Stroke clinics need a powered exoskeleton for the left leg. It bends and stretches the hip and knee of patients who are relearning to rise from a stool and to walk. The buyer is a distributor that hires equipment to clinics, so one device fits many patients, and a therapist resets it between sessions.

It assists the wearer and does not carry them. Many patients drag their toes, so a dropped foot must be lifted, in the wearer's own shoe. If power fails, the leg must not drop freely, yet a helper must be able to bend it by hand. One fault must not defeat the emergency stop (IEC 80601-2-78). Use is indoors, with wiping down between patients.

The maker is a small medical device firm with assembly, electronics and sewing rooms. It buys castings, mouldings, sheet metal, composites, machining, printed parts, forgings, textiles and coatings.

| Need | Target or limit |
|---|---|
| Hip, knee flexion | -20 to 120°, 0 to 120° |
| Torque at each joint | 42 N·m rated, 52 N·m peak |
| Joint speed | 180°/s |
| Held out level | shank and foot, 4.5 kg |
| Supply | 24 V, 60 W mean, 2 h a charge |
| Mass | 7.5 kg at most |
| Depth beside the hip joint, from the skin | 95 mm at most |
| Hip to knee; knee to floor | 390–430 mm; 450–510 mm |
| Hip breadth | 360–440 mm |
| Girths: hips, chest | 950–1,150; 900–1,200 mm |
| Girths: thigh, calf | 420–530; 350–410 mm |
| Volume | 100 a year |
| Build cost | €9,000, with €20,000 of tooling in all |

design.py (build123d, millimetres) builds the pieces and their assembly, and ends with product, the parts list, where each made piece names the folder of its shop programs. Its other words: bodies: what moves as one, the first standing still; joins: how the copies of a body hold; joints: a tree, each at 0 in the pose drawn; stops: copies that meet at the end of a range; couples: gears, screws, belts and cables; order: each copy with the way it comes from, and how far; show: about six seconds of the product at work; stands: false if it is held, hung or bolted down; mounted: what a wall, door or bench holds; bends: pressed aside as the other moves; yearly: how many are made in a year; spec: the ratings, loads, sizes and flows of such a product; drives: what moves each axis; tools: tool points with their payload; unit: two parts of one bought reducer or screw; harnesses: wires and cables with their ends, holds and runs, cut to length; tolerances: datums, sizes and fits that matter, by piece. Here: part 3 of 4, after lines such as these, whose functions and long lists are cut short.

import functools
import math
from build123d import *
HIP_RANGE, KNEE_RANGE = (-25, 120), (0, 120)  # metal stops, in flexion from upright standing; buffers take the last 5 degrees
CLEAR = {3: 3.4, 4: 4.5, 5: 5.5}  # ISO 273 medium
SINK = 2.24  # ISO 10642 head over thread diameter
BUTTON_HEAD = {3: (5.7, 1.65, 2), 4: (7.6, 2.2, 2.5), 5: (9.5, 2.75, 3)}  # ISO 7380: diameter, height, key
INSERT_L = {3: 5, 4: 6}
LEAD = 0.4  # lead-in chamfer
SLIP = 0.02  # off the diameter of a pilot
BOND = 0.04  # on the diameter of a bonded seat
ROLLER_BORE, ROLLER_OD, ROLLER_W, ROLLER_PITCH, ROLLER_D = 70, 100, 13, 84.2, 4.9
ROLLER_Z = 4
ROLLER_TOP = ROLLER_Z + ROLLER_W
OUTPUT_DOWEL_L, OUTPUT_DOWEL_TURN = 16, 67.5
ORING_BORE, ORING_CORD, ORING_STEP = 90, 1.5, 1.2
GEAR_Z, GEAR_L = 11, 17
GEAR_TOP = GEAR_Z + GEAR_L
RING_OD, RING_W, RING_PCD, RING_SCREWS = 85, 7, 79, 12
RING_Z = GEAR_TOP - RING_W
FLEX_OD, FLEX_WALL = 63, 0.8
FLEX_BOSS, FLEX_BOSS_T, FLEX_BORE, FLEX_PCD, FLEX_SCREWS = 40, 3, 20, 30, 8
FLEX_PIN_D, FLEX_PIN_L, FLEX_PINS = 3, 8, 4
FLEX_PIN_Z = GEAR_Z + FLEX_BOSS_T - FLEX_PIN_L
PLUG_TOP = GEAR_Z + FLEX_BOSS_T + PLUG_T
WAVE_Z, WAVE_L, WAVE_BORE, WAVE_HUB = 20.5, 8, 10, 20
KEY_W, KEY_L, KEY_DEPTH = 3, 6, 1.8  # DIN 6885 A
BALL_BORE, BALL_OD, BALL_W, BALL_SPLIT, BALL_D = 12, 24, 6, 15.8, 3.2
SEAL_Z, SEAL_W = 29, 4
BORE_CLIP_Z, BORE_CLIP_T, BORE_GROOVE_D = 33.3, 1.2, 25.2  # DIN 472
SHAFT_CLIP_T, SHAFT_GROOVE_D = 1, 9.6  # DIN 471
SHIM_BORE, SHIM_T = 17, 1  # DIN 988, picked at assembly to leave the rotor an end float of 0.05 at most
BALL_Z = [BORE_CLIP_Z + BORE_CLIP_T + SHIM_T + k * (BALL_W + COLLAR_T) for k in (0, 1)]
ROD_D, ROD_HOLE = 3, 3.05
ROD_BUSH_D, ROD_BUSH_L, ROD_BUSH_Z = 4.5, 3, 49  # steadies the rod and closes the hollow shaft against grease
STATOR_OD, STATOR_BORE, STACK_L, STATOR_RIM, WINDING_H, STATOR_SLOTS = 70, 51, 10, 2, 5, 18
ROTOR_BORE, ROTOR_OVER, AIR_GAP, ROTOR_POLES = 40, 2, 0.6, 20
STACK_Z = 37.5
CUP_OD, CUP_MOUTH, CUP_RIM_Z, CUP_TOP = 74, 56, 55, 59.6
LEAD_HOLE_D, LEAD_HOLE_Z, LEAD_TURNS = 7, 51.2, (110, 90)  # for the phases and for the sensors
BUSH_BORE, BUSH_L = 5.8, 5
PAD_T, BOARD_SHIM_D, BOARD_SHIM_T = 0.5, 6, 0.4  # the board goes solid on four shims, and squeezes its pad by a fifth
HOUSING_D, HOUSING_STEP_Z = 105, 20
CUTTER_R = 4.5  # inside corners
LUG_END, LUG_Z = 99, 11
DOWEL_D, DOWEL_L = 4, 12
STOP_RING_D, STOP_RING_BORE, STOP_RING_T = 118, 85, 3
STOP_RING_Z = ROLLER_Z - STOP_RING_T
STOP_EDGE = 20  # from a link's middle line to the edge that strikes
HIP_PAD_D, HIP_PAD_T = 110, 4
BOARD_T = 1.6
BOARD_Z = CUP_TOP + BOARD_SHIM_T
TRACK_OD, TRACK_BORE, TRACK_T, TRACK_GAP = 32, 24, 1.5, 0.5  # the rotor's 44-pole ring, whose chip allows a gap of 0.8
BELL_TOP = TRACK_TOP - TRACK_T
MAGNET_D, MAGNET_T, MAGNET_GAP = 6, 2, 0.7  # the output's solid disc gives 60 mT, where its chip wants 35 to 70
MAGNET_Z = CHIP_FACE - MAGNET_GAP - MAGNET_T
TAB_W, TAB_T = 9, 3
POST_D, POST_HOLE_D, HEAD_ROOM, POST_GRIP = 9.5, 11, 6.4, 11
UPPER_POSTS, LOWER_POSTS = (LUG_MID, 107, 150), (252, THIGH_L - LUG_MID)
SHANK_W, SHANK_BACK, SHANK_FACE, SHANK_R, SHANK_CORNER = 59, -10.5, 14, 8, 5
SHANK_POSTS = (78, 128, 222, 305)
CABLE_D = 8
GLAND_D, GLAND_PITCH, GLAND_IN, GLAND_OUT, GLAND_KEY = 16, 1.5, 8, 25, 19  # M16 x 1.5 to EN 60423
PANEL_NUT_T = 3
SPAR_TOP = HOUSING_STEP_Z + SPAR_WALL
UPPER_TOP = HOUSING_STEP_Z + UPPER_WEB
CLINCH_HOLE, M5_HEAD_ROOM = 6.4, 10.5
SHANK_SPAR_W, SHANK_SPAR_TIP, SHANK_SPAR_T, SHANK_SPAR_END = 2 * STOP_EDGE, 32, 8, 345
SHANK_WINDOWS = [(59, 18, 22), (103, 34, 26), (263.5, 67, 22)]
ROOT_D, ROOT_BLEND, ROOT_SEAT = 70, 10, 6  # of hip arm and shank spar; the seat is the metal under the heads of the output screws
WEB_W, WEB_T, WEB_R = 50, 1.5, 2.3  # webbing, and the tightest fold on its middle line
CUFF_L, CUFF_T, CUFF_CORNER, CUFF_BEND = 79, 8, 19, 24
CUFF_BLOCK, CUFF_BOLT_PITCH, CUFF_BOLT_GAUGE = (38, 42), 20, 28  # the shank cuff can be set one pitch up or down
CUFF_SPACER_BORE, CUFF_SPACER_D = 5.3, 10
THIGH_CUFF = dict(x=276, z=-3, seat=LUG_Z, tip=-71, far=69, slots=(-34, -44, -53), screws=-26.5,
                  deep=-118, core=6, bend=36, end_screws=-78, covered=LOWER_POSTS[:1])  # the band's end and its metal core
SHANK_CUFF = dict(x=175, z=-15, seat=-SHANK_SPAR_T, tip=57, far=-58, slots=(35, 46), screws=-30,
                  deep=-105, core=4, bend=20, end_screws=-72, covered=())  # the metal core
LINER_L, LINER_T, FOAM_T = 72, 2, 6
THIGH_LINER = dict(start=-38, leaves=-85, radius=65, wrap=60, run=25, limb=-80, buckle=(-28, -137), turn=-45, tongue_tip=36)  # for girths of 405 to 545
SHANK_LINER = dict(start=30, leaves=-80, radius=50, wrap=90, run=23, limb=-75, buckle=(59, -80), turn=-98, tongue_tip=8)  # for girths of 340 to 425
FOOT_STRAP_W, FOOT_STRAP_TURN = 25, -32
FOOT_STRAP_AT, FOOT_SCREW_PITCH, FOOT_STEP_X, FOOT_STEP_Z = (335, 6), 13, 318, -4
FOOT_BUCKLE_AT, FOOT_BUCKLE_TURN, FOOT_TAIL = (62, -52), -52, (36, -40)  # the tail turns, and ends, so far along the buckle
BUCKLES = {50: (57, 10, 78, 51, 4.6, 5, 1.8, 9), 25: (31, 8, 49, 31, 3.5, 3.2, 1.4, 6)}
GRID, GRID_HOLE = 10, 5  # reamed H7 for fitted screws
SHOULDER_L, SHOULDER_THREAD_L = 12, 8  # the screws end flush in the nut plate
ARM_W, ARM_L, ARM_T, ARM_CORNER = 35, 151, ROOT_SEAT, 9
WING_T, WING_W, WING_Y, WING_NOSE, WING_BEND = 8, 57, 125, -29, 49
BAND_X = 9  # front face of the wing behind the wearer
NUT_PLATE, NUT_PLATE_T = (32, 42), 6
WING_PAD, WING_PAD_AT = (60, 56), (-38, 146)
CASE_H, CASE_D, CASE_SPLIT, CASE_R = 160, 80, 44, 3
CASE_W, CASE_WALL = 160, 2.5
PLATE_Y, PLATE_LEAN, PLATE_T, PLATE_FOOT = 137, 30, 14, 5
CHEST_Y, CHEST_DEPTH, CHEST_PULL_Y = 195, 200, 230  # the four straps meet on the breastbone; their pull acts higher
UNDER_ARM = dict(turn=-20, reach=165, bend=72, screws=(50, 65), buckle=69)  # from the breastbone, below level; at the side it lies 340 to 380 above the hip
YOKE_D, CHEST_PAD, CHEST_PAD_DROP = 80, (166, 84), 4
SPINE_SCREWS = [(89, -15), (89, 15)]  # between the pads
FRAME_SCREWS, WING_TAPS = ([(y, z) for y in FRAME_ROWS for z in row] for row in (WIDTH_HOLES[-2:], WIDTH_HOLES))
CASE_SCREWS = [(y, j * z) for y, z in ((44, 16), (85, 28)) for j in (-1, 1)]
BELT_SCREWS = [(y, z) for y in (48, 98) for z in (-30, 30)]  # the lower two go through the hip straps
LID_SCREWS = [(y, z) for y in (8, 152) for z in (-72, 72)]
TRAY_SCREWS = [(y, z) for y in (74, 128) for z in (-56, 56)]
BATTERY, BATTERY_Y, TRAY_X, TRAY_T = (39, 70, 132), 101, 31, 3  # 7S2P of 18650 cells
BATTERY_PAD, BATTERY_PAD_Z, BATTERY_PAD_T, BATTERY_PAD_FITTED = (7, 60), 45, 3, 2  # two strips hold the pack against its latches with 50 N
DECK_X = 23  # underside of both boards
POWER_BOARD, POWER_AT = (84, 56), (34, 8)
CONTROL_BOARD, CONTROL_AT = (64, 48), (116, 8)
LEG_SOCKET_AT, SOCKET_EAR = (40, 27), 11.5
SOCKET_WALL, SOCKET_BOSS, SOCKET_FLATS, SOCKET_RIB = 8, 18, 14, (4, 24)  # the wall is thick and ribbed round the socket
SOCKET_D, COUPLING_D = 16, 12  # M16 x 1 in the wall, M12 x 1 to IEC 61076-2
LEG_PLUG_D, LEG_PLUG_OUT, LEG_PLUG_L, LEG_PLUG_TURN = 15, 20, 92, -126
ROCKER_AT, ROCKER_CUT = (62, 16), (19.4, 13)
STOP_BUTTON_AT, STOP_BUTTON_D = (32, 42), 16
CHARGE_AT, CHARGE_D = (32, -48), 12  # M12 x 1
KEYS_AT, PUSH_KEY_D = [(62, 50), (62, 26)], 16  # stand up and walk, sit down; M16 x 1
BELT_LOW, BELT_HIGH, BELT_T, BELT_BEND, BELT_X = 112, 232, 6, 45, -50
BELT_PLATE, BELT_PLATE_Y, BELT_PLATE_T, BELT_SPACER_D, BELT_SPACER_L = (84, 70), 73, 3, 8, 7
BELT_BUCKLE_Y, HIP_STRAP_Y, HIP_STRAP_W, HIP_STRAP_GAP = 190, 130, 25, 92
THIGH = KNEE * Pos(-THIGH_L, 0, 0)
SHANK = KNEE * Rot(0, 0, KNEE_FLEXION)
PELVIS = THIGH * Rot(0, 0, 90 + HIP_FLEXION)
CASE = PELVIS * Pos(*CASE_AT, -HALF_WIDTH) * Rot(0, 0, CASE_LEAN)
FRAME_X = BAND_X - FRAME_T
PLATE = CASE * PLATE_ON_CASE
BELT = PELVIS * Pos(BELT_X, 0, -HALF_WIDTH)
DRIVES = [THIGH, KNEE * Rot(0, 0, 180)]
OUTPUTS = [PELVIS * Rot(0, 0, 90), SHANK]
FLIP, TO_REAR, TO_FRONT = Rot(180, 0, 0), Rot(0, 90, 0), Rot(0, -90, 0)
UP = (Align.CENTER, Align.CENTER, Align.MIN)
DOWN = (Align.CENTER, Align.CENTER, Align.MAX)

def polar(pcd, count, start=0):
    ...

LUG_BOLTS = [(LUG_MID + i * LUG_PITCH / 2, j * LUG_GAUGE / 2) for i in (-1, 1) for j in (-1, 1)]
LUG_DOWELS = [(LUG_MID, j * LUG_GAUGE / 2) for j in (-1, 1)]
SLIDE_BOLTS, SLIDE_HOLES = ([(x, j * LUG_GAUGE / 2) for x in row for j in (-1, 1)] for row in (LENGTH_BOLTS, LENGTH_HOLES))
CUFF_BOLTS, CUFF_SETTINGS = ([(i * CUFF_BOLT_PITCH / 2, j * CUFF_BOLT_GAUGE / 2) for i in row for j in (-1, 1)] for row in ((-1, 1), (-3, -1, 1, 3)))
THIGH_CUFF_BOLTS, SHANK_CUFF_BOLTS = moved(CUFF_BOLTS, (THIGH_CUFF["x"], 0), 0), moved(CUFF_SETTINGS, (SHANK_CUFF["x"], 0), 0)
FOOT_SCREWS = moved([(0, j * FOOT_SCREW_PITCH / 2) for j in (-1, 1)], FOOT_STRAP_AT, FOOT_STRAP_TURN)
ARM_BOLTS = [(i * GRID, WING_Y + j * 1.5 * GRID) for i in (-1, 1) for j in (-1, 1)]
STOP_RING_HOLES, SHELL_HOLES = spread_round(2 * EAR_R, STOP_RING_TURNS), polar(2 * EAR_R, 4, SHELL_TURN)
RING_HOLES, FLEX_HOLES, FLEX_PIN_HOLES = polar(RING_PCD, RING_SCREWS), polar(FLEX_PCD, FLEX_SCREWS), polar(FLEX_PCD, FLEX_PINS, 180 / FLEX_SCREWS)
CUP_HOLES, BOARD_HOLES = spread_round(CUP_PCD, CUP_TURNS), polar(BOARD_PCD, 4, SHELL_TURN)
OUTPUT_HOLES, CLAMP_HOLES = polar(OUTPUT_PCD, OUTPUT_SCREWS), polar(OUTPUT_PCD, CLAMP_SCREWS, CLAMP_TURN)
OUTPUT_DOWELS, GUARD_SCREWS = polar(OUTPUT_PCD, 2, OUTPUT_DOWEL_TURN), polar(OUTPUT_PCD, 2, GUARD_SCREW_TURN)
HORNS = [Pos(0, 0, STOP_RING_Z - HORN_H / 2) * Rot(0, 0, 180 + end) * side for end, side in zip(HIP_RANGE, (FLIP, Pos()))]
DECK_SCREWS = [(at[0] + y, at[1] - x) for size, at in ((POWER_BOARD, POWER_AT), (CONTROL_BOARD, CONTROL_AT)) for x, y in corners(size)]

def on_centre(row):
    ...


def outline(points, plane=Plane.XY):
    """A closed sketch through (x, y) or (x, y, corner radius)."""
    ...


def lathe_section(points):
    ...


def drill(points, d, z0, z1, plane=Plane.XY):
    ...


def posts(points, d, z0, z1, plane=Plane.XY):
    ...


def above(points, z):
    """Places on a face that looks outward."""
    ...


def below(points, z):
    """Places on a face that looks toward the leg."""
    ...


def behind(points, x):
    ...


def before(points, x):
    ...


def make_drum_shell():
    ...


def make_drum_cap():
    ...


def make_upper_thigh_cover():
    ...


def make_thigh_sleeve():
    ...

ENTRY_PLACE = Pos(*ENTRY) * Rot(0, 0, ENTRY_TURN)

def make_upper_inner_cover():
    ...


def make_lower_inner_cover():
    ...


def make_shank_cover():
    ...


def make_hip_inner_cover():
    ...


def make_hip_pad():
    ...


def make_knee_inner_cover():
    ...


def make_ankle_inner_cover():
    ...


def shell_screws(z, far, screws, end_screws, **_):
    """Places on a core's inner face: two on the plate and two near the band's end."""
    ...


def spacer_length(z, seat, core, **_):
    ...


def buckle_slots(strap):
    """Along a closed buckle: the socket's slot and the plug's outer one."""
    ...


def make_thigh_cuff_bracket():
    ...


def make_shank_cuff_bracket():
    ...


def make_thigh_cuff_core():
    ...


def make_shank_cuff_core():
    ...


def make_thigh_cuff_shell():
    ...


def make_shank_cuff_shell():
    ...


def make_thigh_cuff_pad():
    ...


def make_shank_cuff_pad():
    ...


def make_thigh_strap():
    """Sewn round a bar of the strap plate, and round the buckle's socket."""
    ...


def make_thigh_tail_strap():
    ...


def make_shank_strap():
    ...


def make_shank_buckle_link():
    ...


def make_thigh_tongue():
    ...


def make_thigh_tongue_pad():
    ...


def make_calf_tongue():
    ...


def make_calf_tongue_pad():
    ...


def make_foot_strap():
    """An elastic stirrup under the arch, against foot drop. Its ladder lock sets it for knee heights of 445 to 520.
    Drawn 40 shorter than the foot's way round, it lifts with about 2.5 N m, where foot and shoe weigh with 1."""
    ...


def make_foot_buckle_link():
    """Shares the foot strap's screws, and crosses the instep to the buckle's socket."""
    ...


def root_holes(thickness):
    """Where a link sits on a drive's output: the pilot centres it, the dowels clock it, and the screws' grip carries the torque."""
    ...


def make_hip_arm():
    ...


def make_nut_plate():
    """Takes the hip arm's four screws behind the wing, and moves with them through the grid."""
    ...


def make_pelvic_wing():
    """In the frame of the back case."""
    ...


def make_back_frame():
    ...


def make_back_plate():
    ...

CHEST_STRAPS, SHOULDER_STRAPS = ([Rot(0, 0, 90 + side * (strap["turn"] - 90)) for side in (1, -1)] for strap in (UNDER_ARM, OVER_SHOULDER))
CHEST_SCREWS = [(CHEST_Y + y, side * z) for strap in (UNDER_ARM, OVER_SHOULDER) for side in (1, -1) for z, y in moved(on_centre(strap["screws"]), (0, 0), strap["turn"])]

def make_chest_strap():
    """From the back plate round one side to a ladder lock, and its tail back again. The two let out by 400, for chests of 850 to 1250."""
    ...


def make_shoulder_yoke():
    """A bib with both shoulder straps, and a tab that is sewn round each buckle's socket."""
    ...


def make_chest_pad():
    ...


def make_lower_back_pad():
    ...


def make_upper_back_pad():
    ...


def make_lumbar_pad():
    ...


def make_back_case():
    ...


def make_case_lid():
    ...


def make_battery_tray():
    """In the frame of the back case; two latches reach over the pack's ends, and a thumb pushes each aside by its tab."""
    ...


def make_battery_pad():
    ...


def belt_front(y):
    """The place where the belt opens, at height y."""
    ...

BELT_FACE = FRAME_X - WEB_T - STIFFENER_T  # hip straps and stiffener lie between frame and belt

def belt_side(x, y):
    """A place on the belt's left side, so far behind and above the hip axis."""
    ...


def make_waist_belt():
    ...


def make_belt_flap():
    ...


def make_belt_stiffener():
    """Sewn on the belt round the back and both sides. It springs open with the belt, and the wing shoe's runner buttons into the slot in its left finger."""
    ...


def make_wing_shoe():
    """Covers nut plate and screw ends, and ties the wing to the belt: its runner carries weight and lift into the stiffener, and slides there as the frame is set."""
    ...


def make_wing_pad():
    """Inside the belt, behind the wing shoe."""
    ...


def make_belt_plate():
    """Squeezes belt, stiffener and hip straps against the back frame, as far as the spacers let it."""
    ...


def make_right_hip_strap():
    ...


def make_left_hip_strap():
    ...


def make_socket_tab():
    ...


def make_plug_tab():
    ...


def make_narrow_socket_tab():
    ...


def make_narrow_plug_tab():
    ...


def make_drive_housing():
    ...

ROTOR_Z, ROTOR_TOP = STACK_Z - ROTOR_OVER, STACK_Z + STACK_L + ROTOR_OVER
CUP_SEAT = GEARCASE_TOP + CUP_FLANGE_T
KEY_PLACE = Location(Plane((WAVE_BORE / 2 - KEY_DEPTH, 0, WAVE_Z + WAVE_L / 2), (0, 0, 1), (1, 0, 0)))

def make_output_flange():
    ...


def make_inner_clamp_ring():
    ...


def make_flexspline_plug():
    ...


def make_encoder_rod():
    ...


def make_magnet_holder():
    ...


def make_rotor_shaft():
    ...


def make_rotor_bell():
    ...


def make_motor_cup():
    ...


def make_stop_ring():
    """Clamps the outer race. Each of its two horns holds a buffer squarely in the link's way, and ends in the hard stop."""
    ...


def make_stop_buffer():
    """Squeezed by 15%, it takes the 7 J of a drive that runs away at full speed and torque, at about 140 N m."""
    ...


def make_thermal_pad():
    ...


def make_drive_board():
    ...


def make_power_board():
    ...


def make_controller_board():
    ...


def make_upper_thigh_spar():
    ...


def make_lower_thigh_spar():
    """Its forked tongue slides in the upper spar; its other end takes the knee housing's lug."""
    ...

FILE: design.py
def make_shank_spar():
    """A shoulder on its root meets the extension stop when the knee is straight, so that both joints take the same stop ring."""
    wide, tip, knuckle = SHANK_SPAR_W / 2, SHANK_SPAR_TIP / 2, SHANK_CUFF["x"] + 2 * CUFF_BOLT_PITCH
    with BuildPart() as spar:
        with BuildSketch() as plan:
            Rectangle(STOP_RING_D, 2 * STOP_EDGE, rotation=HIP_RANGE[0] - KNEE_RANGE[0], align=(Align.MIN, Align.CENTER))
            Circle(STOP_RING_D / 2, mode=Mode.INTERSECT)
            Circle(ROOT_D / 2)
            add(outline([(0, wide), (knuckle, wide), (SHANK_SPAR_END, tip, 4), (SHANK_SPAR_END, -tip, 4), (knuckle, -wide), (0, -wide)]))
            fillet(plan.vertices().filter_by_position(Axis.X, 1, ROOT_D / 2 - 1), ROOT_BLEND)
            fillet(plan.vertices().sort_by_distance((STOP_RING_D / 2, -wide, 0))[0], CUTTER_R + 2)
            for x, length, width in SHANK_WINDOWS:
                with Locations((x, 0)):
                    RectangleRounded(length, width, 7, mode=Mode.SUBTRACT)
        extrude(amount=-SHANK_SPAR_T)
        with Locations((FOOT_STEP_X, 0, FOOT_STEP_Z)):
            Box(SHANK_W, SHANK_W, SHANK_SPAR_T, align=(Align.MIN, Align.CENTER, Align.MAX), mode=Mode.SUBTRACT)
        root_holes(SHANK_SPAR_T)
        drill(OUTPUT_HOLES, 8, -SHANK_SPAR_T, -ROOT_SEAT)
        drill(SHANK_CUFF_BOLTS, 5, -SHANK_SPAR_T, 0)
        drill(FOOT_SCREWS, 3, -SHANK_SPAR_T, 0)
        drill(on_centre(SHANK_POSTS), CLEAR[3], -SHANK_SPAR_T, 0)
    return spar.part


# Bought parts

def key_socket(d, top):
    with BuildSketch(Plane.XY.offset(top), mode=Mode.PRIVATE) as hexagon:
        RegularPolygon(BUTTON_HEAD[d][2] / 2, 6, major_radius=False)
    extrude(hexagon.sketch, amount=-0.4 * d, mode=Mode.SUBTRACT)


@functools.cache
def make_button_screw(d, length):
    across, high, _ = BUTTON_HEAD[d]
    rim, crown = (across / 2, 0.15 * high), (0.24 * across, high)
    with BuildPart() as screw:
        with BuildSketch(Plane.XZ):
            with BuildLine():
                Polyline(crown, (0, high), (0, -length), (0.38 * d, -length), (d / 2, 0.12 * d - length), (d / 2, 0), (across / 2, 0), rim)
                RadiusArc(rim, crown, -0.6 * across)
            make_face()
        revolve(axis=Axis.Z)
        key_socket(d, high)
    return screw.part


@functools.cache
def make_countersunk_screw(d, length):
    with BuildPart() as screw:
        revolve(lathe_section([(0, -length), (d / 2, -length, 0.12 * d), (d / 2, -(SINK - 1) * d / 2), (SINK * d / 2, 0), (0, 0)]), Axis.Z)
        key_socket(d, 0)
    return screw.part


@functools.cache
def make_ring(bore, outside, width, edge=0.0):
    """Washers, races and ring magnets."""
    with BuildPart() as ring:
        Cylinder(outside / 2, width, align=UP)
        Hole(bore / 2)
        if edge:
            chamfer(ring.edges().filter_by(GeomType.CIRCLE), edge)
    return ring.part


@functools.cache
def make_insert(d):
    with BuildPart() as insert:
        Cylinder((d + 1) / 2, INSERT_L[d], align=DOWN)
        Hole(d / 2)
    return insert.part


@functools.cache
def make_dowel(d, length):
    with BuildPart() as dowel:
        Cylinder(d / 2, length, align=UP)
        chamfer(dowel.edges().filter_by(GeomType.CIRCLE), d / 10)
    return dowel.part


def hexagon(across, z0, z1):
    with BuildSketch(Plane.XY.offset(z0), mode=Mode.PRIVATE) as flats:
        RegularPolygon(across / 2, 6, major_radius=False)
    extrude(flats.sketch, amount=z1 - z0)


def make_clinch_nut():
    with BuildPart() as nut:
        posts([(0, 0)], CLINCH_HOLE, -0.9, 0)
        posts([(0, 0)], 8.7, 0, 2)
        Hole(2.5)
    return nut.part


def make_shoulder_screw():
    with BuildPart() as screw:
        Cylinder(4.5, 2.5, align=UP)
        fillet(screw.edges().group_by(Axis.Z)[-1], 1.5)
        posts([(0, 0)], GRID_HOLE - SLIP, -SHOULDER_L, 0)
        chamfer(screw.edges().group_by(Axis.Z)[0], 0.2)
        posts([(0, 0)], 4, -SHOULDER_L - SHOULDER_THREAD_L, 0)
        chamfer(screw.edges().group_by(Axis.Z)[0], LEAD)
        key_socket(5, 2.5)
    return screw.part


def make_disc_magnet():
    with BuildPart() as magnet:
        Cylinder(MAGNET_D / 2, MAGNET_T, align=UP)
        chamfer(magnet.edges().filter_by(GeomType.CIRCLE), 0.2)
    return magnet.part


def make_roller_race(seat, side):
    """One ring of the output bearing; the row of crossed rollers is a ridge on the inner one"""
    r, half, middle = ROLLER_PITCH / 2 + side * 0.25, 0.707 * ROLLER_D, ROLLER_W / 2
    with BuildPart() as ring:
        revolve(lathe_section([(seat / 2, 0, 0.65), (r, 0), (r, middle - half), (r + half, middle), (r, middle + half), (r, ROLLER_W), (seat / 2, ROLLER_W, 0.65)]), Axis.Z)
    return ring.part


@functools.cache
def make_ball_race(bore, outside, mode):
    """One ring of a rotor bearing; the row of balls is a ridge in the outer one"""
    with BuildPart() as ring:
        add(make_ring(bore, outside, BALL_W, 0.3))
        with Locations((0, 0, BALL_W / 2)):
            Torus((BALL_BORE + BALL_OD) / 4, BALL_D / 2 + (0.05 if mode == Mode.SUBTRACT else 0), mode=mode)
    return ring.part


def make_o_ring():
    with BuildPart() as ring:
        Torus((ORING_BORE + ORING_CORD) / 2, ORING_CORD / 2)
    return ring.part


def make_ring_gear():
    with BuildPart() as ring:
        revolve(lathe_section([(FLEX_OD / 2 + 0.3, RING_Z), (RING_OD / 2, RING_Z, LEAD), (RING_OD / 2, GEAR_TOP, LEAD), (FLEX_OD / 2 + 0.3, GEAR_TOP)]), Axis.Z)
        drill(RING_HOLES, CLEAR[3], RING_Z, GEAR_TOP)
    return ring.part


def make_flexspline():  # drawn round and without teeth
    r, boss, floor = FLEX_OD / 2, FLEX_BOSS / 2, GEAR_Z + 1
    with BuildPart() as cup:
        revolve(lathe_section([(FLEX_BORE / 2, GEAR_Z), (boss, GEAR_Z), (boss, floor), (r, floor, 2), (r, GEAR_TOP), (r - FLEX_WALL, GEAR_TOP), (r - FLEX_WALL, floor + FLEX_WALL, 1.6),
                               (boss, floor + FLEX_WALL), (boss, GEAR_Z + FLEX_BOSS_T), (FLEX_BORE / 2, GEAR_Z + FLEX_BOSS_T, LEAD)]), Axis.Z)
        drill(FLEX_HOLES, CLEAR[4], GEAR_Z, RING_Z)
        drill(FLEX_PIN_HOLES, FLEX_PIN_D, GEAR_Z, RING_Z)
    return cup.part


def make_wave_generator():
    r, low, high, top = FLEX_OD / 2 - FLEX_WALL - 0.2, RING_Z + 0.7, GEAR_TOP, WAVE_Z + WAVE_L
    with BuildPart() as cam:
        revolve(lathe_section([(WAVE_BORE / 2, WAVE_Z), (WAVE_HUB / 2, WAVE_Z), (WAVE_HUB / 2, low + 3), (r - 10, low + 3), (r - 10, low), (r - 6, low), (r - 6, low + 2), (r - 2, low + 2), (r - 2, low),
                               (r, low, LEAD), (r, high), (WAVE_HUB / 2, high), (WAVE_HUB / 2, top), (WAVE_BORE / 2, top, 0.3)]), Axis.Z)
        with Locations(KEY_PLACE):
            Box(WAVE_L, KEY_W, KEY_W + 0.2, align=UP, mode=Mode.SUBTRACT)
    return cam.part


def make_key():
    with BuildPart() as key:
        with BuildSketch():
            SlotOverall(KEY_L, KEY_W)
        extrude(amount=KEY_W)
    return key.part


def make_shaft_circlip():
    r = SHAFT_GROOVE_D / 2
    with BuildPart() as ring:
        with BuildSketch():
            with Locations((0, 0.36)):
                Circle(r + 1.44)
            with Locations((-2.7, -6), (2.7, -6)):
                Circle(1.5)
                Circle(0.75, mode=Mode.SUBTRACT)
            Circle(r, mode=Mode.SUBTRACT)
            Rectangle(2.6, 2 * r, align=(Align.CENTER, Align.MAX), mode=Mode.SUBTRACT)
        extrude(amount=SHAFT_CLIP_T)
    return ring.part


def make_bore_circlip():
    r = BORE_GROOVE_D / 2
    with BuildPart() as ring:
        with BuildSketch():
            Circle(r)
            with Locations((0, -0.5)):
                Circle(r - 2.1, mode=Mode.SUBTRACT)
            with Locations((-4.6, -9.2), (4.6, -9.2)):
                Circle(2.1)
                Circle(1, mode=Mode.SUBTRACT)
            Rectangle(5.2, 2 * r, align=(Align.CENTER, Align.MAX), mode=Mode.SUBTRACT)
        extrude(amount=BORE_CLIP_T)
    return ring.part


def make_shaft_seal():
    r, outer = BALL_BORE / 2, BALL_OD / 2
    with BuildPart() as seal:
        revolve(lathe_section([(outer, 0, 0.3), (outer, SEAL_W, 0.3), (r + 0.9, SEAL_W), (r + 0.8, 2.9), (r, 1.1), (r + 0.9, 0.2), (r + 1.6, 0.5), (r + 1.6, 2.8), (outer - 1.5, 2.8), (outer - 1.5, 0)]), Axis.Z)
    return seal.part


def make_stator_stack():
    with BuildPart() as stack:
        Cylinder(STATOR_OD / 2, STACK_L, align=UP)
        Hole(STATOR_BORE / 2)
        with PolarLocations(STATOR_BORE / 2, STATOR_SLOTS):
            Box(2.4, 1.2, STACK_L, align=UP, mode=Mode.SUBTRACT)
    return stack.part


def make_stator_windings():
    outer, inner = STATOR_OD / 2 - STATOR_RIM, STATOR_BORE / 2 + 1.3
    with BuildPart() as windings:
        for root, tip in ((0, -WINDING_H), (STACK_L, STACK_L + WINDING_H)):
            revolve(lathe_section([(inner, root), (outer, root), (outer, tip, 1.5), (inner, tip, 1.5)]), Axis.Z)
            with Locations((0, 0, tip)):
                with PolarLocations((outer + inner) / 2, STATOR_SLOTS):
                    Box(outer - inner + 2, 1, 1.5 * WINDING_H, mode=Mode.SUBTRACT)
    return windings.part


def make_magnet_rotor():
    outer, length = STATOR_BORE / 2 - AIR_GAP, ROTOR_TOP - ROTOR_Z
    with BuildPart() as rotor:
        with Locations((0, 0, STACK_L / 2)):
            Cylinder(outer, length)
            Hole(ROTOR_BORE / 2)
            with PolarLocations(outer, ROTOR_POLES):
                Box(5.4, 0.5, length, mode=Mode.SUBTRACT)
    return rotor.part


def make_battery():
    deep, high, wide = BATTERY
    with BuildPart() as pack:
        Box(deep, high, wide, align=(Align.MIN, Align.CENTER, Align.CENTER))
        fillet(pack.edges().filter_by(Axis.Z), 4)
    return pack.part


ROCKER_DEPTH, ROCKER_TAB_L, ROCKER_TABS = 12.5, 7.5, (0, 7)


def make_rocker_housing():
    with BuildPart() as housing:
        Box(21, 15, 2, align=UP)
        fillet(housing.edges().filter_by(Axis.Z), 1)
        chamfer(housing.faces().sort_by(Axis.Z)[-1].edges(), 0.5)
        Box(18.9, 12.7, ROCKER_DEPTH, align=DOWN)
        for side in (-1, 1):  # snap wedges
            extrude(outline([(side * 9.4, -0.8), (side * 10.15, -2.9), (side * 9.4, -8)], Plane.XZ), amount=2.9, both=True)
        with Locations((0, 0, -4.6)):
            Box(16.9, 11.3, 10, align=UP, mode=Mode.SUBTRACT)
        drill([(0, 1)], 1.3, -6.1, 6.1, Plane.XZ)
        with Locations(*[(x, 0, -ROCKER_DEPTH) for x in ROCKER_TABS]):
            Box(0.8, 4.8, ROCKER_TAB_L, align=DOWN)
    return housing.part


def make_rocker():
    with BuildPart() as rocker:
        with BuildSketch(Plane(Pos(0, 0, 1) * Rot(0, -10, 0) * Location(Plane.XZ))):
            Circle(8.3)
            Polygon((0, 1.3), (-8.3, 2.76), (-8.3, -2), (8.3, -2), (8.3, 2.76), align=None, mode=Mode.INTERSECT)
        extrude(amount=5.5, both=True)
        posts([(0, 1)], 1.2, -6.05, 6.05, Plane.XZ)
    return rocker.part


STOP_PANEL, STOP_TAG_Z, STOP_TAG_PITCH, STOP_TAG_GAUGE = 2, -34, 8.8, 13.3


def make_stop_button_body():
    with BuildPart() as body:
        Cylinder(10, 5, align=UP)
        fillet(body.edges().group_by(Axis.Z)[-1], 1.2)
        Cylinder(STOP_BUTTON_D / 2, 9.5, align=DOWN)
        drill([(0, 0)], 13.4, 0, 5)
    return body.part


def make_stop_button_head():
    with BuildPart() as head:
        revolve(outline([(0, 4.2), (6.55, 4.2), (6.55, 13), (15, 13, 1.5), (15, 27, 7), (0, 27)], Plane.XZ), Axis.Z)
    return head.part


def make_stop_button_nut():
    with BuildPart() as nut:
        with BuildSketch(Plane.XY.offset(-STOP_PANEL)):
            Circle(10)
            with PolarLocations(10, 12):
                Circle(1, mode=Mode.SUBTRACT)
            Circle(STOP_BUTTON_D / 2, mode=Mode.SUBTRACT)
        extrude(amount=-4)
    return nut.part


def make_stop_button_contacts():
    with BuildPart() as contacts:
        with BuildSketch(Plane.XY.offset(-9.5)):
            RectangleRounded(20, 20, 2)
        extrude(amount=-6)
        with Locations((0, 0, -15.5)), GridLocations(STOP_TAG_PITCH, 0, 2, 1):
            Box(8.5, 17.8, 12.5, align=DOWN)
        with Locations((0, 0, STOP_TAG_Z)), GridLocations(STOP_TAG_PITCH, STOP_TAG_GAUGE, 2, 2):
            Box(2.8, 0.5, 6, align=UP)
    return contacts.part


def make_panel_nut(d, wall=CASE_WALL):
    with BuildPart() as nut:
        hexagon(d + 3, -wall - PANEL_NUT_T, -wall)
        Hole(d / 2)
    return nut.part


SOCKET_NECK, SOCKET_TAG_Z = 14, -18.5


def panel_socket(d, mouth, tags):
    with BuildPart() as socket:
        revolve(lathe_section([(0, -SOCKET_NECK), (d / 2, -SOCKET_NECK, LEAD), (d / 2, 0), (d / 2 + 1, 0), (d / 2 + 1, 2, LEAD), (mouth / 2, 2), (mouth / 2, -8), (0, -8)]), Axis.Z)
        posts(tags, 1.6, SOCKET_TAG_Z, -SOCKET_NECK)
    return socket.part


CHARGE_TAGS, LEG_TAGS = [(0, 0), (0, -4)], polar(8, 6, 240)  # contacts 1 and 2 carry the power, 3 to 6 the bus


def make_charge_socket():
    return panel_socket(CHARGE_D, 6.3, CHARGE_TAGS)


def make_leg_socket():
    with BuildPart() as socket:
        add(panel_socket(SOCKET_D, COUPLING_D, LEG_TAGS))
        with PolarLocations(SOCKET_FLATS / 2, 2):
            Box(SOCKET_D, SOCKET_D, SOCKET_NECK, align=(Align.MIN, Align.CENTER, Align.MAX), mode=Mode.SUBTRACT)
    return socket.part


def make_leg_plug():
    """Moulded on its cable, with a long tapered boot that ends in a collar."""
    with BuildPart() as plug:
        posts([(0, 0)], COUPLING_D, -6, 2)
        posts([(0, 0)], LEG_PLUG_D, 2, LEG_PLUG_OUT + LEG_PLUG_D / 2)
        fillet(plug.edges().group_by(Axis.Z)[-1], 4)
        with Locations(Pos(0, 0, LEG_PLUG_OUT) * TO_REAR):
            Cone(LEG_PLUG_D / 2 - 1, CABLE_D / 2 + 1, LEG_PLUG_L, align=UP)
        posts([(0, LEG_PLUG_OUT)], CABLE_D + 4, LEG_PLUG_L - 4, LEG_PLUG_L, Plane.YZ)
    return plug.part


PUSH_KEY_THREAD, PUSH_KEY_DEPTH, PUSH_KEY_TAG_L, PUSH_KEY_TAGS = 15, 26, 7, [(0, -4), (0, 0), (0, 4)]


def make_push_key():  # the lamp's plus and the contact's common share one tag
    with BuildPart() as body:
        r = PUSH_KEY_D / 2
        revolve(lathe_section([(0, -PUSH_KEY_DEPTH), (r - 1, -PUSH_KEY_DEPTH), (r - 1, -PUSH_KEY_THREAD), (r, -PUSH_KEY_THREAD), (r, 0), (r + 1, 0), (r + 1, 2, 0.8), (6.1, 2), (6.1, -0.5), (6.6, -0.5), (6.6, -3), (0, -3)]), Axis.Z)
        with Locations(*above(PUSH_KEY_TAGS, -PUSH_KEY_DEPTH)):
            Box(2.8, 0.5, PUSH_KEY_TAG_L, align=DOWN)
    return body.part


def make_push_key_button():
    with BuildPart() as button:
        posts([(0, 0)], 12, -0.5, 2.3)
        fillet(button.edges().group_by(Axis.Z)[-1], 0.25)
        posts([(0, 0)], 13, -1.3, -0.5)
        posts([(0, 0)], 5, -3, 0)
    return button.part

def make_leg_cable_gland():  # drawn tightened on the cable, in one piece
    with BuildPart() as gland:
        posts([(0, 0)], GLAND_KEY - LEAD, 5.5, GLAND_OUT)
        fillet(gland.edges().group_by(Axis.Z)[-1], 4)
        posts([(0, 0)], GLAND_D, -GLAND_IN, 5.5)
        hexagon(GLAND_KEY, 0, 3.5)
        hexagon(GLAND_KEY, 5.5, 19)
        Hole(CABLE_D / 2)
    return gland.part


@functools.cache
def make_buckle_socket(strap):
    wide, thick, _, length, slot, bar, wall, mouth = BUCKLES[strap]
    deep = length - 1.6 * bar - slot
    with BuildPart() as socket:
        with BuildSketch():
            RectangleRounded(length, wide, 0.1 * wide, align=(Align.MAX, Align.CENTER))
            with Locations(*[(-mouth - 0.45 * (deep - mouth), side * 0.62 * wide) for side in (-1, 1)]):  # finger bays
                Ellipse(0.42 * (deep - mouth), 0.27 * wide, mode=Mode.SUBTRACT)
        extrude(amount=thick)
        extrude(outline([(0, 0), (0, thick), (-0.7 * deep, thick), (-length, 0.72 * thick), (-length, 0.28 * thick), (-0.7 * deep, 0)], Plane.XZ), amount=wide, both=True, mode=Mode.INTERSECT)
        with Locations((-deep / 2, 0, thick / 2)):
            Box(deep, 0.84 * wide, thick - 2 * wall, mode=Mode.SUBTRACT)
        with Locations((-mouth - 0.43 * (deep - mouth), 0, thick / 2)):
            Box(0.86 * (deep - mouth), wide + 1, thick - 2 * wall, mode=Mode.SUBTRACT)
        with Locations((buckle_slots(strap)[0], 0)):
            Box(slot, strap + 1, 3 * thick, mode=Mode.SUBTRACT)
    return socket.part


@functools.cache
def make_buckle_plug(strap):
    wide, thick, length, socket, slot, bar, wall, mouth = BUCKLES[strap]
    tip, base, arm, prong = socket - 1.6 * bar - slot - 1, length - socket, 0.42 * wide - 0.2, 0.09 * wide
    with BuildPart() as plug:
        extrude(outline([(0, 0), (0, thick), (0.2 * base, thick), (base, 0.7 * thick), (base, 0.3 * thick), (0.2 * base, 0)], Plane.XZ), amount=wide / 2, both=True)
        fillet(plug.edges().group_by(Axis.X)[-1].filter_by(Axis.Z), 0.1 * wide)
        hook = [(1, arm - prong), (1, arm), (-mouth - 0.2, arm), (-mouth - 0.2, wide / 2), (-(mouth + tip) / 2, 0.46 * wide), (-tip, 0.24 * wide), (-tip, 0.17 * wide), (-(mouth + tip) / 2, arm - prong)]
        for side in (-1, 1):
            extrude(outline([(x, side * y) for x, y in hook], Plane.XY.offset(wall + 0.2)), amount=thick - 2 * wall - 0.4)
        with Locations(*[(buckle_slots(strap)[1] - k * (bar + slot), 0) for k in (0, 1)]):
            Box(slot, strap + 1, 3 * thick, mode=Mode.SUBTRACT)
    return plug.part


# Places of the fittings
LEG_SOCKET = CASE * Pos(*LEG_SOCKET_AT, CASE_W / 2)
LEG_PLUG = LEG_SOCKET * Rot(0, 0, LEG_PLUG_TURN)
STOP_BUTTON = CASE * Pos(*STOP_BUTTON_AT, -CASE_W / 2) * FLIP
CHARGE_SOCKET = CASE * Pos(CHARGE_AT[0], 0, CHARGE_AT[1]) * Rot(90, 0, 0)
ROCKER = CASE * Location(Plane((ROCKER_AT[0], CASE_H, ROCKER_AT[1]), (0, 0, -1), (0, 1, 0)))
POWER_DECK, CONTROL_DECK = (CASE * place for place in behind([POWER_AT, CONTROL_AT], DECK_X))
PUSH_KEYS = [CASE * place for place in below(KEYS_AT, -CASE_W / 2)]
GLAND = THIGH * ENTRY_PLACE * TO_FRONT
CUFFS = [THIGH * Pos(THIGH_CUFF["x"], 0), SHANK * Pos(SHANK_CUFF["x"], 0)]
CUFF_FACES = [place * Pos(0, 0, cuff["z"] - CUFF_T / 2) for place, cuff in zip(CUFFS, (THIGH_CUFF, SHANK_CUFF))]
CUFF_SIZES = [(THIGH_CUFF, THIGH_LINER), (SHANK_CUFF, SHANK_LINER)]
SHELL_SEATS = [frame * place for frame, (cuff, _) in zip(CUFFS, CUFF_SIZES) for place in shell_screws(**cuff)]
THIGH_BUCKLE, CALF_BUCKLE = (frame * Location(Plane.YZ) * Pos(*liner["buckle"]) * Rot(0, 0, liner["turn"]) * Rot(math.copysign(90, cuff["far"]), 0, 0) for frame, (cuff, liner) in zip(CUFFS, CUFF_SIZES))
WAIST_BUCKLE, HIP_BUCKLE = (BELT * belt_front(y) * Pos(0, 0, WEB_T) * Rot(0, 0, turn) for y, turn in ((BELT_BUCKLE_Y, 180), (HIP_STRAP_Y, 0)))
CHEST = PLATE * Pos((PLATE_T + WEB_T) / 2 - CHEST_DEPTH, CHEST_Y) * TO_FRONT
STIRRUP = SHANK * Pos(*FOOT_STRAP_AT, FOOT_STEP_Z) * Rot(0, 0, FOOT_STRAP_TURN)
FOOT_BUCKLE = STIRRUP * Location(Plane.XZ) * Pos(*FOOT_BUCKLE_AT) * Rot(0, 0, FOOT_BUCKLE_TURN) * Rot(90, 0, 0)
WIDE_BUCKLES = [WAIST_BUCKLE, CALF_BUCKLE, THIGH_BUCKLE]
NARROW_BUCKLES = [HIP_BUCKLE, FOOT_BUCKLE, *[CHEST * turn * Pos(UNDER_ARM["buckle"], 0) for turn in CHEST_STRAPS]]
THIGH_POSTS = [THIGH * place for row, top in ((UPPER_POSTS, UPPER_TOP), (LOWER_POSTS, SPAR_TOP)) for place in below(on_centre(row), top)]


def placed(piece, frames, places=(Pos(),)):
    return [frame * place * piece for frame in frames for place in places]


def level(*heights):
    return [Pos(0, 0, z) for z in heights]


if __name__ == "__main__":
    assembly = Compound(children=[
        *placed(make_drive_housing(), DRIVES),  # Drive housing
        *placed(make_rotor_shaft(), DRIVES),  # Rotor shaft
        *placed(make_ring(ROD_HOLE, ROD_BUSH_D, ROD_BUSH_L, 0.2), DRIVES, level(ROD_BUSH_Z)),  # Rod bush
        *placed(make_ball_race(BALL_BORE, BALL_SPLIT, Mode.SUBTRACT), DRIVES, level(*BALL_Z)),  # Rotor bearing inner ring
        *placed(make_ball_race(BALL_SPLIT + 0.2, BALL_OD, Mode.ADD), DRIVES, level(*BALL_Z)),  # Rotor bearing outer ring
        *placed(make_ring(SHIM_BORE, BALL_OD - 0.1, SHIM_T), DRIVES, level(BALL_Z[0] - SHIM_T)),  # Bearing shim
        *placed(make_bore_circlip(), DRIVES, level(BORE_CLIP_Z)),  # Bore circlip
        *placed(make_shaft_seal(), DRIVES, level(SEAL_Z)),  # Shaft seal
        *placed(make_rotor_bell(), DRIVES),  # Rotor bell
        *placed(make_magnet_rotor(), DRIVES, level(STACK_Z)),  # Magnet rotor
        *placed(make_ring(TRACK_BORE, TRACK_OD, TRACK_T, 0.3), DRIVES, level(BELL_TOP)),  # Rotor encoder ring
        *placed(make_motor_cup(), DRIVES),  # Motor cup
        *placed(make_ring(BUSH_BORE, LEAD_HOLE_D - BOND, BUSH_L), DRIVES, [Rot(0, 0, a) * Pos((STATOR_OD - STATOR_RIM) / 2 - LEAD, 0, LEAD_HOLE_Z) * TO_REAR for a in LEAD_TURNS]),  # Lead bush
        *placed(make_stator_stack(), DRIVES, level(STACK_Z)),  # Stator stack
        *placed(make_stator_windings(), DRIVES, level(STACK_Z)),  # Stator windings
        *placed(make_button_screw(3, 8), DRIVES, above(CUP_HOLES, CUP_SEAT)),  # Motor cup screw
        *placed(make_key(), DRIVES, [KEY_PLACE]),  # Key
        *placed(make_wave_generator(), DRIVES),  # Wave generator
        *placed(make_shaft_circlip(), DRIVES, level(WAVE_Z - SHAFT_CLIP_T)),  # Shaft circlip
        *placed(make_ring_gear(), DRIVES),  # Ring gear
        *placed(make_button_screw(3, 12), DRIVES, below(RING_HOLES, RING_Z)),  # Ring gear screw
        *placed(make_o_ring(), DRIVES, level(ROLLER_TOP + ORING_STEP / 2)),  # Housing O-ring
        *placed(make_output_flange(), OUTPUTS),  # Output flange
        *placed(make_flexspline(), OUTPUTS),  # Flexspline
        *placed(make_dowel(FLEX_PIN_D, FLEX_PIN_L), OUTPUTS, above(FLEX_PIN_HOLES, FLEX_PIN_Z)),  # Flexspline dowel
        *placed(make_flexspline_plug(), OUTPUTS),  # Flexspline plug
        *placed(make_button_screw(4, 12), OUTPUTS, above(FLEX_HOLES, PLUG_TOP)),  # Flexspline screw
        *placed(make_encoder_rod(), OUTPUTS),  # Encoder rod
        *placed(make_magnet_holder(), OUTPUTS),  # Magnet holder
        *placed(make_disc_magnet(), OUTPUTS, level(MAGNET_Z)),  # Output encoder magnet
        *placed(make_roller_race(ROLLER_BORE, -1), OUTPUTS, level(ROLLER_Z)),  # Output bearing inner ring
        *placed(make_roller_race(ROLLER_OD, 1), DRIVES, level(ROLLER_Z)),  # Output bearing outer ring
        *placed(make_inner_clamp_ring(), OUTPUTS),  # Inner clamp ring
        *placed(make_countersunk_screw(3, 10), OUTPUTS, below(CLAMP_HOLES, 0)),  # Clamp ring screw
        *placed(make_dowel(DOWEL_D, OUTPUT_DOWEL_L), OUTPUTS, below(OUTPUT_DOWELS, GEAR_Z)),  # Output dowel
        *placed(make_stop_ring(), DRIVES),  # Stop ring
        *placed(make_countersunk_screw(3, 10), DRIVES, below(STOP_RING_HOLES, STOP_RING_Z)),  # Stop ring screw
        *placed(make_stop_buffer(), DRIVES, HORNS),  # Stop buffer
        *placed(make_thermal_pad(), DRIVES, level(CUP_TOP)),  # Thermal pad
        *placed(make_ring(3.2, BOARD_SHIM_D, BOARD_SHIM_T), DRIVES, above(BOARD_HOLES, CUP_TOP)),  # Board shim
        *placed(make_drive_board(), DRIVES, level(BOARD_Z)),  # Drive board
        *placed(make_button_screw(3, 6), DRIVES, above(BOARD_HOLES, BOARD_Z + BOARD_T)),  # Drive board screw
        *placed(make_drum_shell(), DRIVES),  # Drum shell
        *placed(make_button_screw(3, 8), DRIVES, above(SHELL_HOLES, HOUSING_STEP_Z + TAB_T)),  # Drum shell screw
        *placed(make_drum_cap(), DRIVES),  # Drum cap
        THIGH * make_upper_thigh_spar(),  # Upper thigh spar-1
        THIGH * make_lower_thigh_spar(),  # Lower thigh spar-1
        *placed(make_dowel(DOWEL_D, DOWEL_L), DRIVES, above(LUG_DOWELS, LUG_Z)),  # Lug dowel
        *placed(make_button_screw(5, 12), DRIVES, above(LUG_BOLTS, SPAR_TOP)),  # Lug screw
        *placed(make_clinch_nut(), [THIGH], above(SLIDE_BOLTS, UPPER_TOP)),  # Length nut
        *placed(make_button_screw(5, 20), [THIGH], below(SLIDE_BOLTS, LUG_Z)),  # Length screw
        THIGH * make_upper_thigh_cover(),  # Upper thigh cover-1
        THIGH * make_thigh_sleeve(),  # Thigh sleeve-1
        THIGH * make_upper_inner_cover(),  # Upper inner cover-1
        THIGH * make_lower_inner_cover(),  # Lower inner cover-1
        *placed(make_insert(3), THIGH_POSTS),  # Thigh cover insert
        *placed(make_button_screw(3, 16), THIGH_POSTS, level(POST_GRIP)),  # Thigh cover screw
        GLAND * make_leg_cable_gland(),  # Leg cable gland-1
        GLAND * make_panel_nut(GLAND_D),  # Gland nut-1
        SHANK * make_shank_spar(),  # Shank spar-1
        *placed(make_button_screw(4, 16), OUTPUTS, below(OUTPUT_HOLES, -ROOT_SEAT)),  # Output screw
        SHANK * make_shank_cover(),  # Shank cover-1
        SHANK * make_knee_inner_cover(),  # Knee inner cover-1
        SHANK * make_ankle_inner_cover(),  # Ankle inner cover-1
        OUTPUTS[0] * make_hip_inner_cover(),  # Hip inner cover-1
        *placed(make_countersunk_screw(3, 8), OUTPUTS, below(GUARD_SCREWS, SHANK_BACK)),  # Guard screw
        OUTPUTS[0] * Pos(0, 0, SHANK_BACK - HIP_PAD_T) * make_hip_pad(),  # Hip pad-1
        *placed(make_insert(3), [SHANK], below(on_centre(SHANK_POSTS), 0)),  # Shank cover insert
        *placed(make_countersunk_screw(3, 16), [SHANK], below(on_centre(SHANK_POSTS), SHANK_BACK)),  # Shank cover screw
        STIRRUP * make_foot_strap(),  # Foot strap-1
        STIRRUP * make_foot_buckle_link(),  # Foot buckle link-1
        *placed(make_ring(3.2, 7, 0.5), [SHANK], below(FOOT_SCREWS, FOOT_STEP_Z - 2 * WEB_T)),  # Foot strap washer
        *placed(make_button_screw(3, 8), [SHANK], below(FOOT_SCREWS, FOOT_STEP_Z - 2 * WEB_T - 0.5)),  # Foot strap screw
        CUFFS[0] * make_thigh_cuff_bracket(),  # Thigh cuff bracket-1
        CUFFS[1] * make_shank_cuff_bracket(),  # Shank cuff bracket-1
        CUFFS[0] * make_thigh_cuff_core(),  # Thigh cuff core-1
        CUFFS[1] * make_shank_cuff_core(),  # Shank cuff core-1
        *placed(make_ring(CUFF_SPACER_BORE, CUFF_SPACER_D, spacer_length(**THIGH_CUFF)), CUFFS[:1], below(CUFF_BOLTS, THIGH_CUFF["seat"])),  # Thigh cuff spacer
        *placed(make_ring(CUFF_SPACER_BORE, CUFF_SPACER_D, spacer_length(**SHANK_CUFF)), CUFFS[1:], below(CUFF_BOLTS, SHANK_CUFF["seat"])),  # Shank cuff spacer
        *placed(make_button_screw(5, 30), CUFF_FACES[:1], below(CUFF_BOLTS, 0)),  # Thigh cuff bolt
        *placed(make_button_screw(5, 20), CUFF_FACES[1:], below(CUFF_BOLTS, 0)),  # Shank cuff bolt
        CUFFS[0] * make_thigh_cuff_shell(),  # Thigh cuff shell-1
        CUFFS[1] * make_shank_cuff_shell(),  # Shank cuff shell-1
        *placed(make_button_screw(3, 6), SHELL_SEATS, level(LINER_T)),  # Cuff shell screw
        CUFFS[0] * make_thigh_cuff_pad(),  # Thigh cuff pad-1
        CUFFS[1] * make_shank_cuff_pad(),  # Shank cuff pad-1
        CUFFS[0] * make_thigh_strap(),  # Thigh strap-1
        CUFFS[0] * make_thigh_tail_strap(),  # Thigh tail strap-1
        CUFFS[1] * make_shank_strap(),  # Shank strap-1
        CUFFS[1] * make_shank_buckle_link(),  # Shank buckle link-1
        CUFFS[0] * make_thigh_tongue(),  # Thigh tongue-1
        CUFFS[0] * make_thigh_tongue_pad(),  # Thigh tongue pad-1
        CUFFS[1] * make_calf_tongue(),  # Calf tongue-1
        CUFFS[1] * make_calf_tongue_pad(),  # Calf tongue pad-1
        OUTPUTS[0] * make_hip_arm(),  # Hip arm-1
        CASE * make_pelvic_wing(),  # Pelvic wing-1
        *placed(make_shoulder_screw(), [PELVIS], above(ARM_BOLTS, 0)),  # Hip arm bolt
        PELVIS * Pos(0, 0, -ARM_T - WING_T - NUT_PLATE_T) * make_nut_plate(),  # Nut plate-1
        BELT * make_wing_shoe(),  # Wing shoe-1
        BELT * belt_side(*WING_PAD_AT) * Pos(0, 0, -BELT_T - FOAM_T) * make_wing_pad(),  # Wing pad-1
        CASE * make_back_frame(),  # Back frame-1
        *placed(make_countersunk_screw(5, 16), [CASE], before(FRAME_SCREWS, FRAME_X)),  # Frame screw
        PLATE * make_back_plate(),  # Back plate-1
        *placed(make_countersunk_screw(4, 10), [PLATE], before(SPINE_SCREWS, -PLATE_T / 2)),  # Back plate screw
        PLATE * Pos(-PLATE_T / 2, 0) * TO_FRONT * make_lower_back_pad(),  # Lower back pad-1
        PLATE * Pos(-PLATE_T / 2, 0) * TO_FRONT * make_upper_back_pad(),  # Upper back pad-1
        CASE * make_back_case(),  # Back case-1
        *placed(make_insert(4), [CASE], before(CASE_SCREWS, BAND_X)),  # Case insert
        *placed(make_countersunk_screw(4, 14), [CASE], before(CASE_SCREWS, FRAME_X)),  # Case screw
        *placed(make_insert(3), [CASE], behind(LID_SCREWS, CASE_SPLIT) + behind(TRAY_SCREWS, TRAY_X) + behind(DECK_SCREWS, DECK_X)),  # Post insert
        POWER_DECK * make_power_board(),  # Power board-1
        CONTROL_DECK * make_controller_board(),  # Controller board-1
        *placed(make_button_screw(3, 6), [CASE], behind(DECK_SCREWS, DECK_X + BOARD_T)),  # Case board screw
        CASE * make_battery_tray(),  # Battery tray-1
        *placed(make_countersunk_screw(3, 8), [CASE], behind(TRAY_SCREWS, TRAY_X + TRAY_T)),  # Tray screw
        *placed(make_battery_pad(), [CASE], behind([(BATTERY_Y, j * BATTERY_PAD_Z) for j in (-1, 1)], TRAY_X + TRAY_T)),  # Battery pad
        CASE * Pos(TRAY_X + TRAY_T + BATTERY_PAD_FITTED, BATTERY_Y) * make_battery(),  # Battery-1
        CASE * make_case_lid(),  # Case lid-1
        *placed(make_button_screw(3, 8), [CASE], behind(LID_SCREWS, CASE_SPLIT + TAB_T)),  # Lid screw
        ROCKER * make_rocker_housing(),  # Main switch-1
        ROCKER * make_rocker(),  # Main switch rocker-1
        *placed(make_push_key(), PUSH_KEYS),  # Push key
        *placed(make_push_key_button(), PUSH_KEYS),  # Push key button
        *placed(make_panel_nut(PUSH_KEY_D), PUSH_KEYS),  # Push key nut
        STOP_BUTTON * make_stop_button_body(),  # Stop button-1
        STOP_BUTTON * make_stop_button_head(),  # Stop button head-1
        STOP_BUTTON * make_stop_button_nut(),  # Stop button nut-1
        STOP_BUTTON * make_stop_button_contacts(),  # Stop button contacts-1
        CHARGE_SOCKET * make_charge_socket(),  # Charge socket-1
        CHARGE_SOCKET * make_panel_nut(CHARGE_D),  # Charge socket nut-1
        LEG_SOCKET * make_leg_socket(),  # Leg socket-1
        LEG_SOCKET * make_panel_nut(SOCKET_D, SOCKET_WALL),  # Leg socket nut-1
        LEG_PLUG * make_leg_plug(),  # Leg plug-1
        BELT * make_waist_belt(),  # Waist belt-1
        BELT * make_belt_flap(),  # Belt flap-1
        BELT * make_belt_stiffener(),  # Belt stiffener-1
        *placed(make_ring(4.3, BELT_SPACER_D, BELT_SPACER_L), [CASE], before(BELT_SCREWS, FRAME_X)),  # Belt spacer
        CASE * Pos(FRAME_X - BELT_SPACER_L, 0) * TO_FRONT * make_belt_plate(),  # Belt plate-1
        *placed(make_button_screw(4, 16), [CASE], before(BELT_SCREWS, FRAME_X - BELT_SPACER_L - BELT_PLATE_T)),  # Belt screw
        CASE * Pos(BELT_FACE - BELT_T, 0) * TO_FRONT * make_lumbar_pad(),  # Lumbar pad-1
        BELT * make_left_hip_strap(),  # Left hip strap-1
        BELT * make_right_hip_strap(),  # Right hip strap-1
        *placed(make_buckle_socket(WEB_W), WIDE_BUCKLES),  # Wide buckle socket
        *placed(make_buckle_plug(WEB_W), WIDE_BUCKLES),  # Wide buckle plug
        WAIST_BUCKLE * make_socket_tab(),  # Socket tab-1
        WAIST_BUCKLE * make_plug_tab(),  # Plug tab-1
        *placed(make_buckle_socket(HIP_STRAP_W), NARROW_BUCKLES),  # Narrow buckle socket
        *placed(make_buckle_plug(HIP_STRAP_W), NARROW_BUCKLES),  # Narrow buckle plug
        HIP_BUCKLE * make_narrow_socket_tab(),  # Narrow socket tab-1
        HIP_BUCKLE * make_narrow_plug_tab(),  # Narrow plug tab-1
        *placed(make_chest_strap(), [CHEST], CHEST_STRAPS),  # Chest strap
        CHEST * make_shoulder_yoke(),  # Shoulder yoke-1
        CHEST * Pos(0, -CHEST_PAD_DROP, -WEB_T - FOAM_T) * make_chest_pad(),  # Chest pad-1
        *placed(make_insert(3), [PLATE], behind(CHEST_SCREWS, PLATE_T / 2)),  # Chest strap insert
        *placed(make_ring(3.2, 7, 0.5), [PLATE], behind(CHEST_SCREWS, PLATE_T / 2 + WEB_T)),  # Chest strap washer
        *placed(make_button_screw(3, 6), [PLATE], behind(CHEST_SCREWS, PLATE_T / 2 + WEB_T + 0.5)),  # Chest strap screw
    ])


def at(frame, x=0, y=0, z=0):
    """A point of a link, in the product's frame."""
    return [round(v, 3) for v in (frame * Pos(x, y, z)).position]


def way(frame, x=0, y=0, z=0):
    return [round(v, 6) for v in (frame * Pos(x, y, z)).position - frame.position]


def copies(name, count=1, group=0):
    """The names of a piece's copies; group 0 is the hip's set and 1 the knee's."""
    return [f"{name}-{group * count + k + 1}" for k in range(count)]


def made(names, material, finish, **more):
    return {name: {"folder": name.lower().replace(" ", "_"), "material": material, "finish": finish, **more} for name in names}


def bought(names, what, material=None, finish=None, grams=None, **more):
    facts = {"material": material, "finish": finish, "grams": grams}
    return {name: {"bought": what, **{k: v for k, v in facts.items() if v}, **more} for name in names}


def thread(male, d, z0, z1, pitch=1):
    return [{"male": male, "d": d, "pitch": pitch, "from": [0, 0, z0], "to": [0, 0, z1]}]


WHITE, WHITE_PLASTIC, ALLOY = "#f2f2f4 paint", "#f2f2f4 plastic", "aluminium 7075-T6"
REDUCER = "strain wave reducer, short cup component set 25, 80 to 1, pinned boss, 44 N m rated, 96 N m peak, 179 N m momentary"
MOTOR = "frameless torque motor 70 x 10, bore 40, 0.75 N m at 10 A, 2400 rpm, with Hall sensors and winding thermistor"
OUTPUT_BEARING = "crossed roller bearing 70 x 100 x 13, one-piece rings, sealed on both sides, 27.7 kN"
SWITCH = "rectangular rocker switch 21 x 15, cut-out 19.2 x 13, 1-pole, 10 A"
STOP = "emergency stop button 16 mm, 30 mm head, twist release, 2 NC"
PUSH_KEY = "panel push button 16 mm, momentary, flush, 3 A, lit 3 to 6 V"
CHARGE = "DC barrel socket, panel 5.5 x 2.5, M12, 30 V 5 A"
LEG_CONNECTOR = "hybrid connector M12, 2 power and 4 signal contacts, 60 V 16 A, panel socket with flats and angled plug with coupling screw"
GLAND_SET = "white nylon screw gland M16 x 1.5 with clamping fingers and locknut, for an 8 mm cable, anchorage to EN 62444"
LOCKED = " thread-locked"  # class 10.9 with an all-round nylon patch to DIN 267-28, which also seals the tapped holes into the gear's room
NUT_FACES = (-CASE_WALL, -CASE_WALL - PANEL_NUT_T)

PIECES = {
    **made(["Drum shell", "Drum cap", "Upper thigh cover", "Thigh sleeve", "Hip inner cover", "Upper inner cover", "Lower inner cover", "Shank cover", "Knee inner cover",
            "Ankle inner cover", "Thigh cuff bracket", "Shank cuff bracket", "Back plate", "Back case", "Case lid"], "PA12", WHITE),
    **made(["Battery tray"], "PA12", "white plastic"),
    **made(["Wing shoe"], "PA12", "black paint"),
    **made(["Drive housing", "Output flange", "Inner clamp ring", "Flexspline plug", "Rotor bell", "Stop ring", "Upper thigh spar", "Lower thigh spar", "Shank spar",
            "Thigh cuff core", "Shank cuff core", "Pelvic wing", "Nut plate", "Back frame"], ALLOY, "anodised aluminium"),  # cores, wing and back frame are bent soft, hardened to T6 and drilled last
    **made(["Motor cup"], "aluminium 6061-T6", "anodised aluminium"),
    **made(["Belt plate"], "aluminium 5052-H32", "anodised aluminium"),
    **made(["Rotor shaft"], "alloy steel 42CrMo4", "ground steel"),
    **made(["Encoder rod", "Magnet holder"], "brass C360", "brass"),
    **made(["Hip arm"], "alloy steel 42CrMo4", "#8a847c steel"),  # plate sold quenched and tempered to a yield of 900 MPa; nickel-plated
    **made(["Stop buffer"], "TPU", "black rubber"),  # 65 Shore D
    **made(["Thermal pad"], "silicone", "grey rubber"),
    **made(["Thigh cuff shell", "Shank cuff shell"], "ABS", "black plastic"),
    **made(["Thigh tongue", "Calf tongue"], "ABS", "black plastic"),
    **made(["Belt stiffener"], "PP", "black plastic", flexible=True),
    **made(["Thigh cuff pad", "Shank cuff pad", "Lower back pad", "Upper back pad", "Lumbar pad", "Hip pad", "Wing pad", "Chest pad",
            "Thigh tongue pad", "Calf tongue pad"], "foam", "black foam"),
    **made(["Battery pad"], "foam", "black foam"),  # soft EPDM sponge to ASTM D1056 2A2, about 50 kPa when squeezed by a quarter
    **made(["Waist belt", "Belt flap", "Foot strap"], "fabric", "black fabric"),  # belt and flap are bound spacer fabric, and the foot strap elastic webbing of 2 N for each per cent
    **made(["Left hip strap", "Right hip strap", "Thigh strap", "Thigh tail strap", "Shank strap", "Shank buckle link", "Foot buckle link", "Socket tab", "Plug tab", "Narrow socket tab",
            "Narrow plug tab", "Chest strap", "Shoulder yoke"], "fabric", "black fabric", flexible=True),
    **made(["Drive board", "Power board", "Controller board"], "FR4", "green"),
    **bought(["Ring gear"], REDUCER, "cast iron", "grey steel", 118),
    **bought(["Flexspline"], REDUCER, "alloy steel", "bright steel", 40),
    **bought(["Wave generator"], REDUCER, "bearing steel", "bright steel", 82),
    **bought(["Stator stack"], MOTOR, "laminated silicon steel", "steel", 89.2),
    **bought(["Stator windings"], MOTOR, "copper, potted", "copper", 102.9),
    **bought(["Magnet rotor"], MOTOR, "steel ring with neodymium magnets", "nickel", 71.6),
    **bought(["Output bearing outer ring"], OUTPUT_BEARING, "bearing steel", "ground steel", 199.7),
    **bought(["Output bearing inner ring"], OUTPUT_BEARING, "bearing steel", "ground steel", 150.3),
    **bought(["Rotor bearing inner ring", "Rotor bearing outer ring"], "BEARING 6901"),
    **bought(["Bearing shim"], "shim ring 17 x 24 x 1, steel, DIN 988", "steel", "bright steel", 1.8),
    **bought(["Board shim"], "shim washer 3.2 x 6 x 0.4, stainless steel", "stainless steel 304", "stainless steel", 0.06),
    **bought(["Bore circlip"], "bore circlip DIN 472 24 x 1.2, groove 25.2 x 1.3", "spring steel", "blackened spring steel", 1.4, flexible=True),
    **bought(["Shaft circlip"], "shaft circlip DIN 471 10 x 1, groove 9.6 x 1.1", "spring steel", "blackened spring steel", 0.4, flexible=True),
    **bought(["Shaft seal"], "rotary shaft seal 12 x 24 x 4, nbr", "rubber", "black rubber", 2.5),
    **bought(["Lead bush"], "rubber cable sleeve 7 x 5.8 x 5", "rubber", "black rubber", 0.1),
    **bought(["Housing O-ring"], f"ORING {ORING_BORE}x{ORING_CORD}"),
    **bought(["Key"], "parallel key DIN6885 A 3 x 3 x 6, steel C45", "steel C45", "bright steel", 0.4),
    **bought(["Rotor encoder ring"], "encoder ring magnet 32 x 24 x 1.5, 44 poles", "ferrite", "black", 2),
    **bought(["Output encoder magnet"], "disc magnet 6 x 2, magnetised across, neodymium N35H", "neodymium", "nickel", 0.4),
    **bought(["Flexspline dowel"], "hardened dowel pin 3 m6 x 8, steel, ISO 8734", "hardened steel", "ground steel", 0.4),
    **bought(["Rod bush"], "plain bush 3 x 4.5 x 3, steel-backed, ptfe-lined, ISO 3547", "steel", "bright steel", 0.2),
    **bought(["Lug dowel"], "ISO2338 4x12"),
    **bought(["Output dowel"], "ISO2338 4x16"),
    **bought(["Battery"], "lithium-ion battery pack 7S2P, 25.2 V 6 Ah, with protection board and thermistor", "lithium-ion cells in shrink sleeve", "blue plastic", 760),
    **bought(["Main switch"], SWITCH, "pa66", "black plastic", 3),
    **bought(["Main switch rocker"], SWITCH, "pa66", "red plastic", 1),
    **bought(["Stop button"], STOP, "pa6", "black plastic", 5, threads=thread(True, STOP_BUTTON_D, -0.5, -9.5)),
    **bought(["Stop button head"], STOP, "pa6", "red plastic", 6),
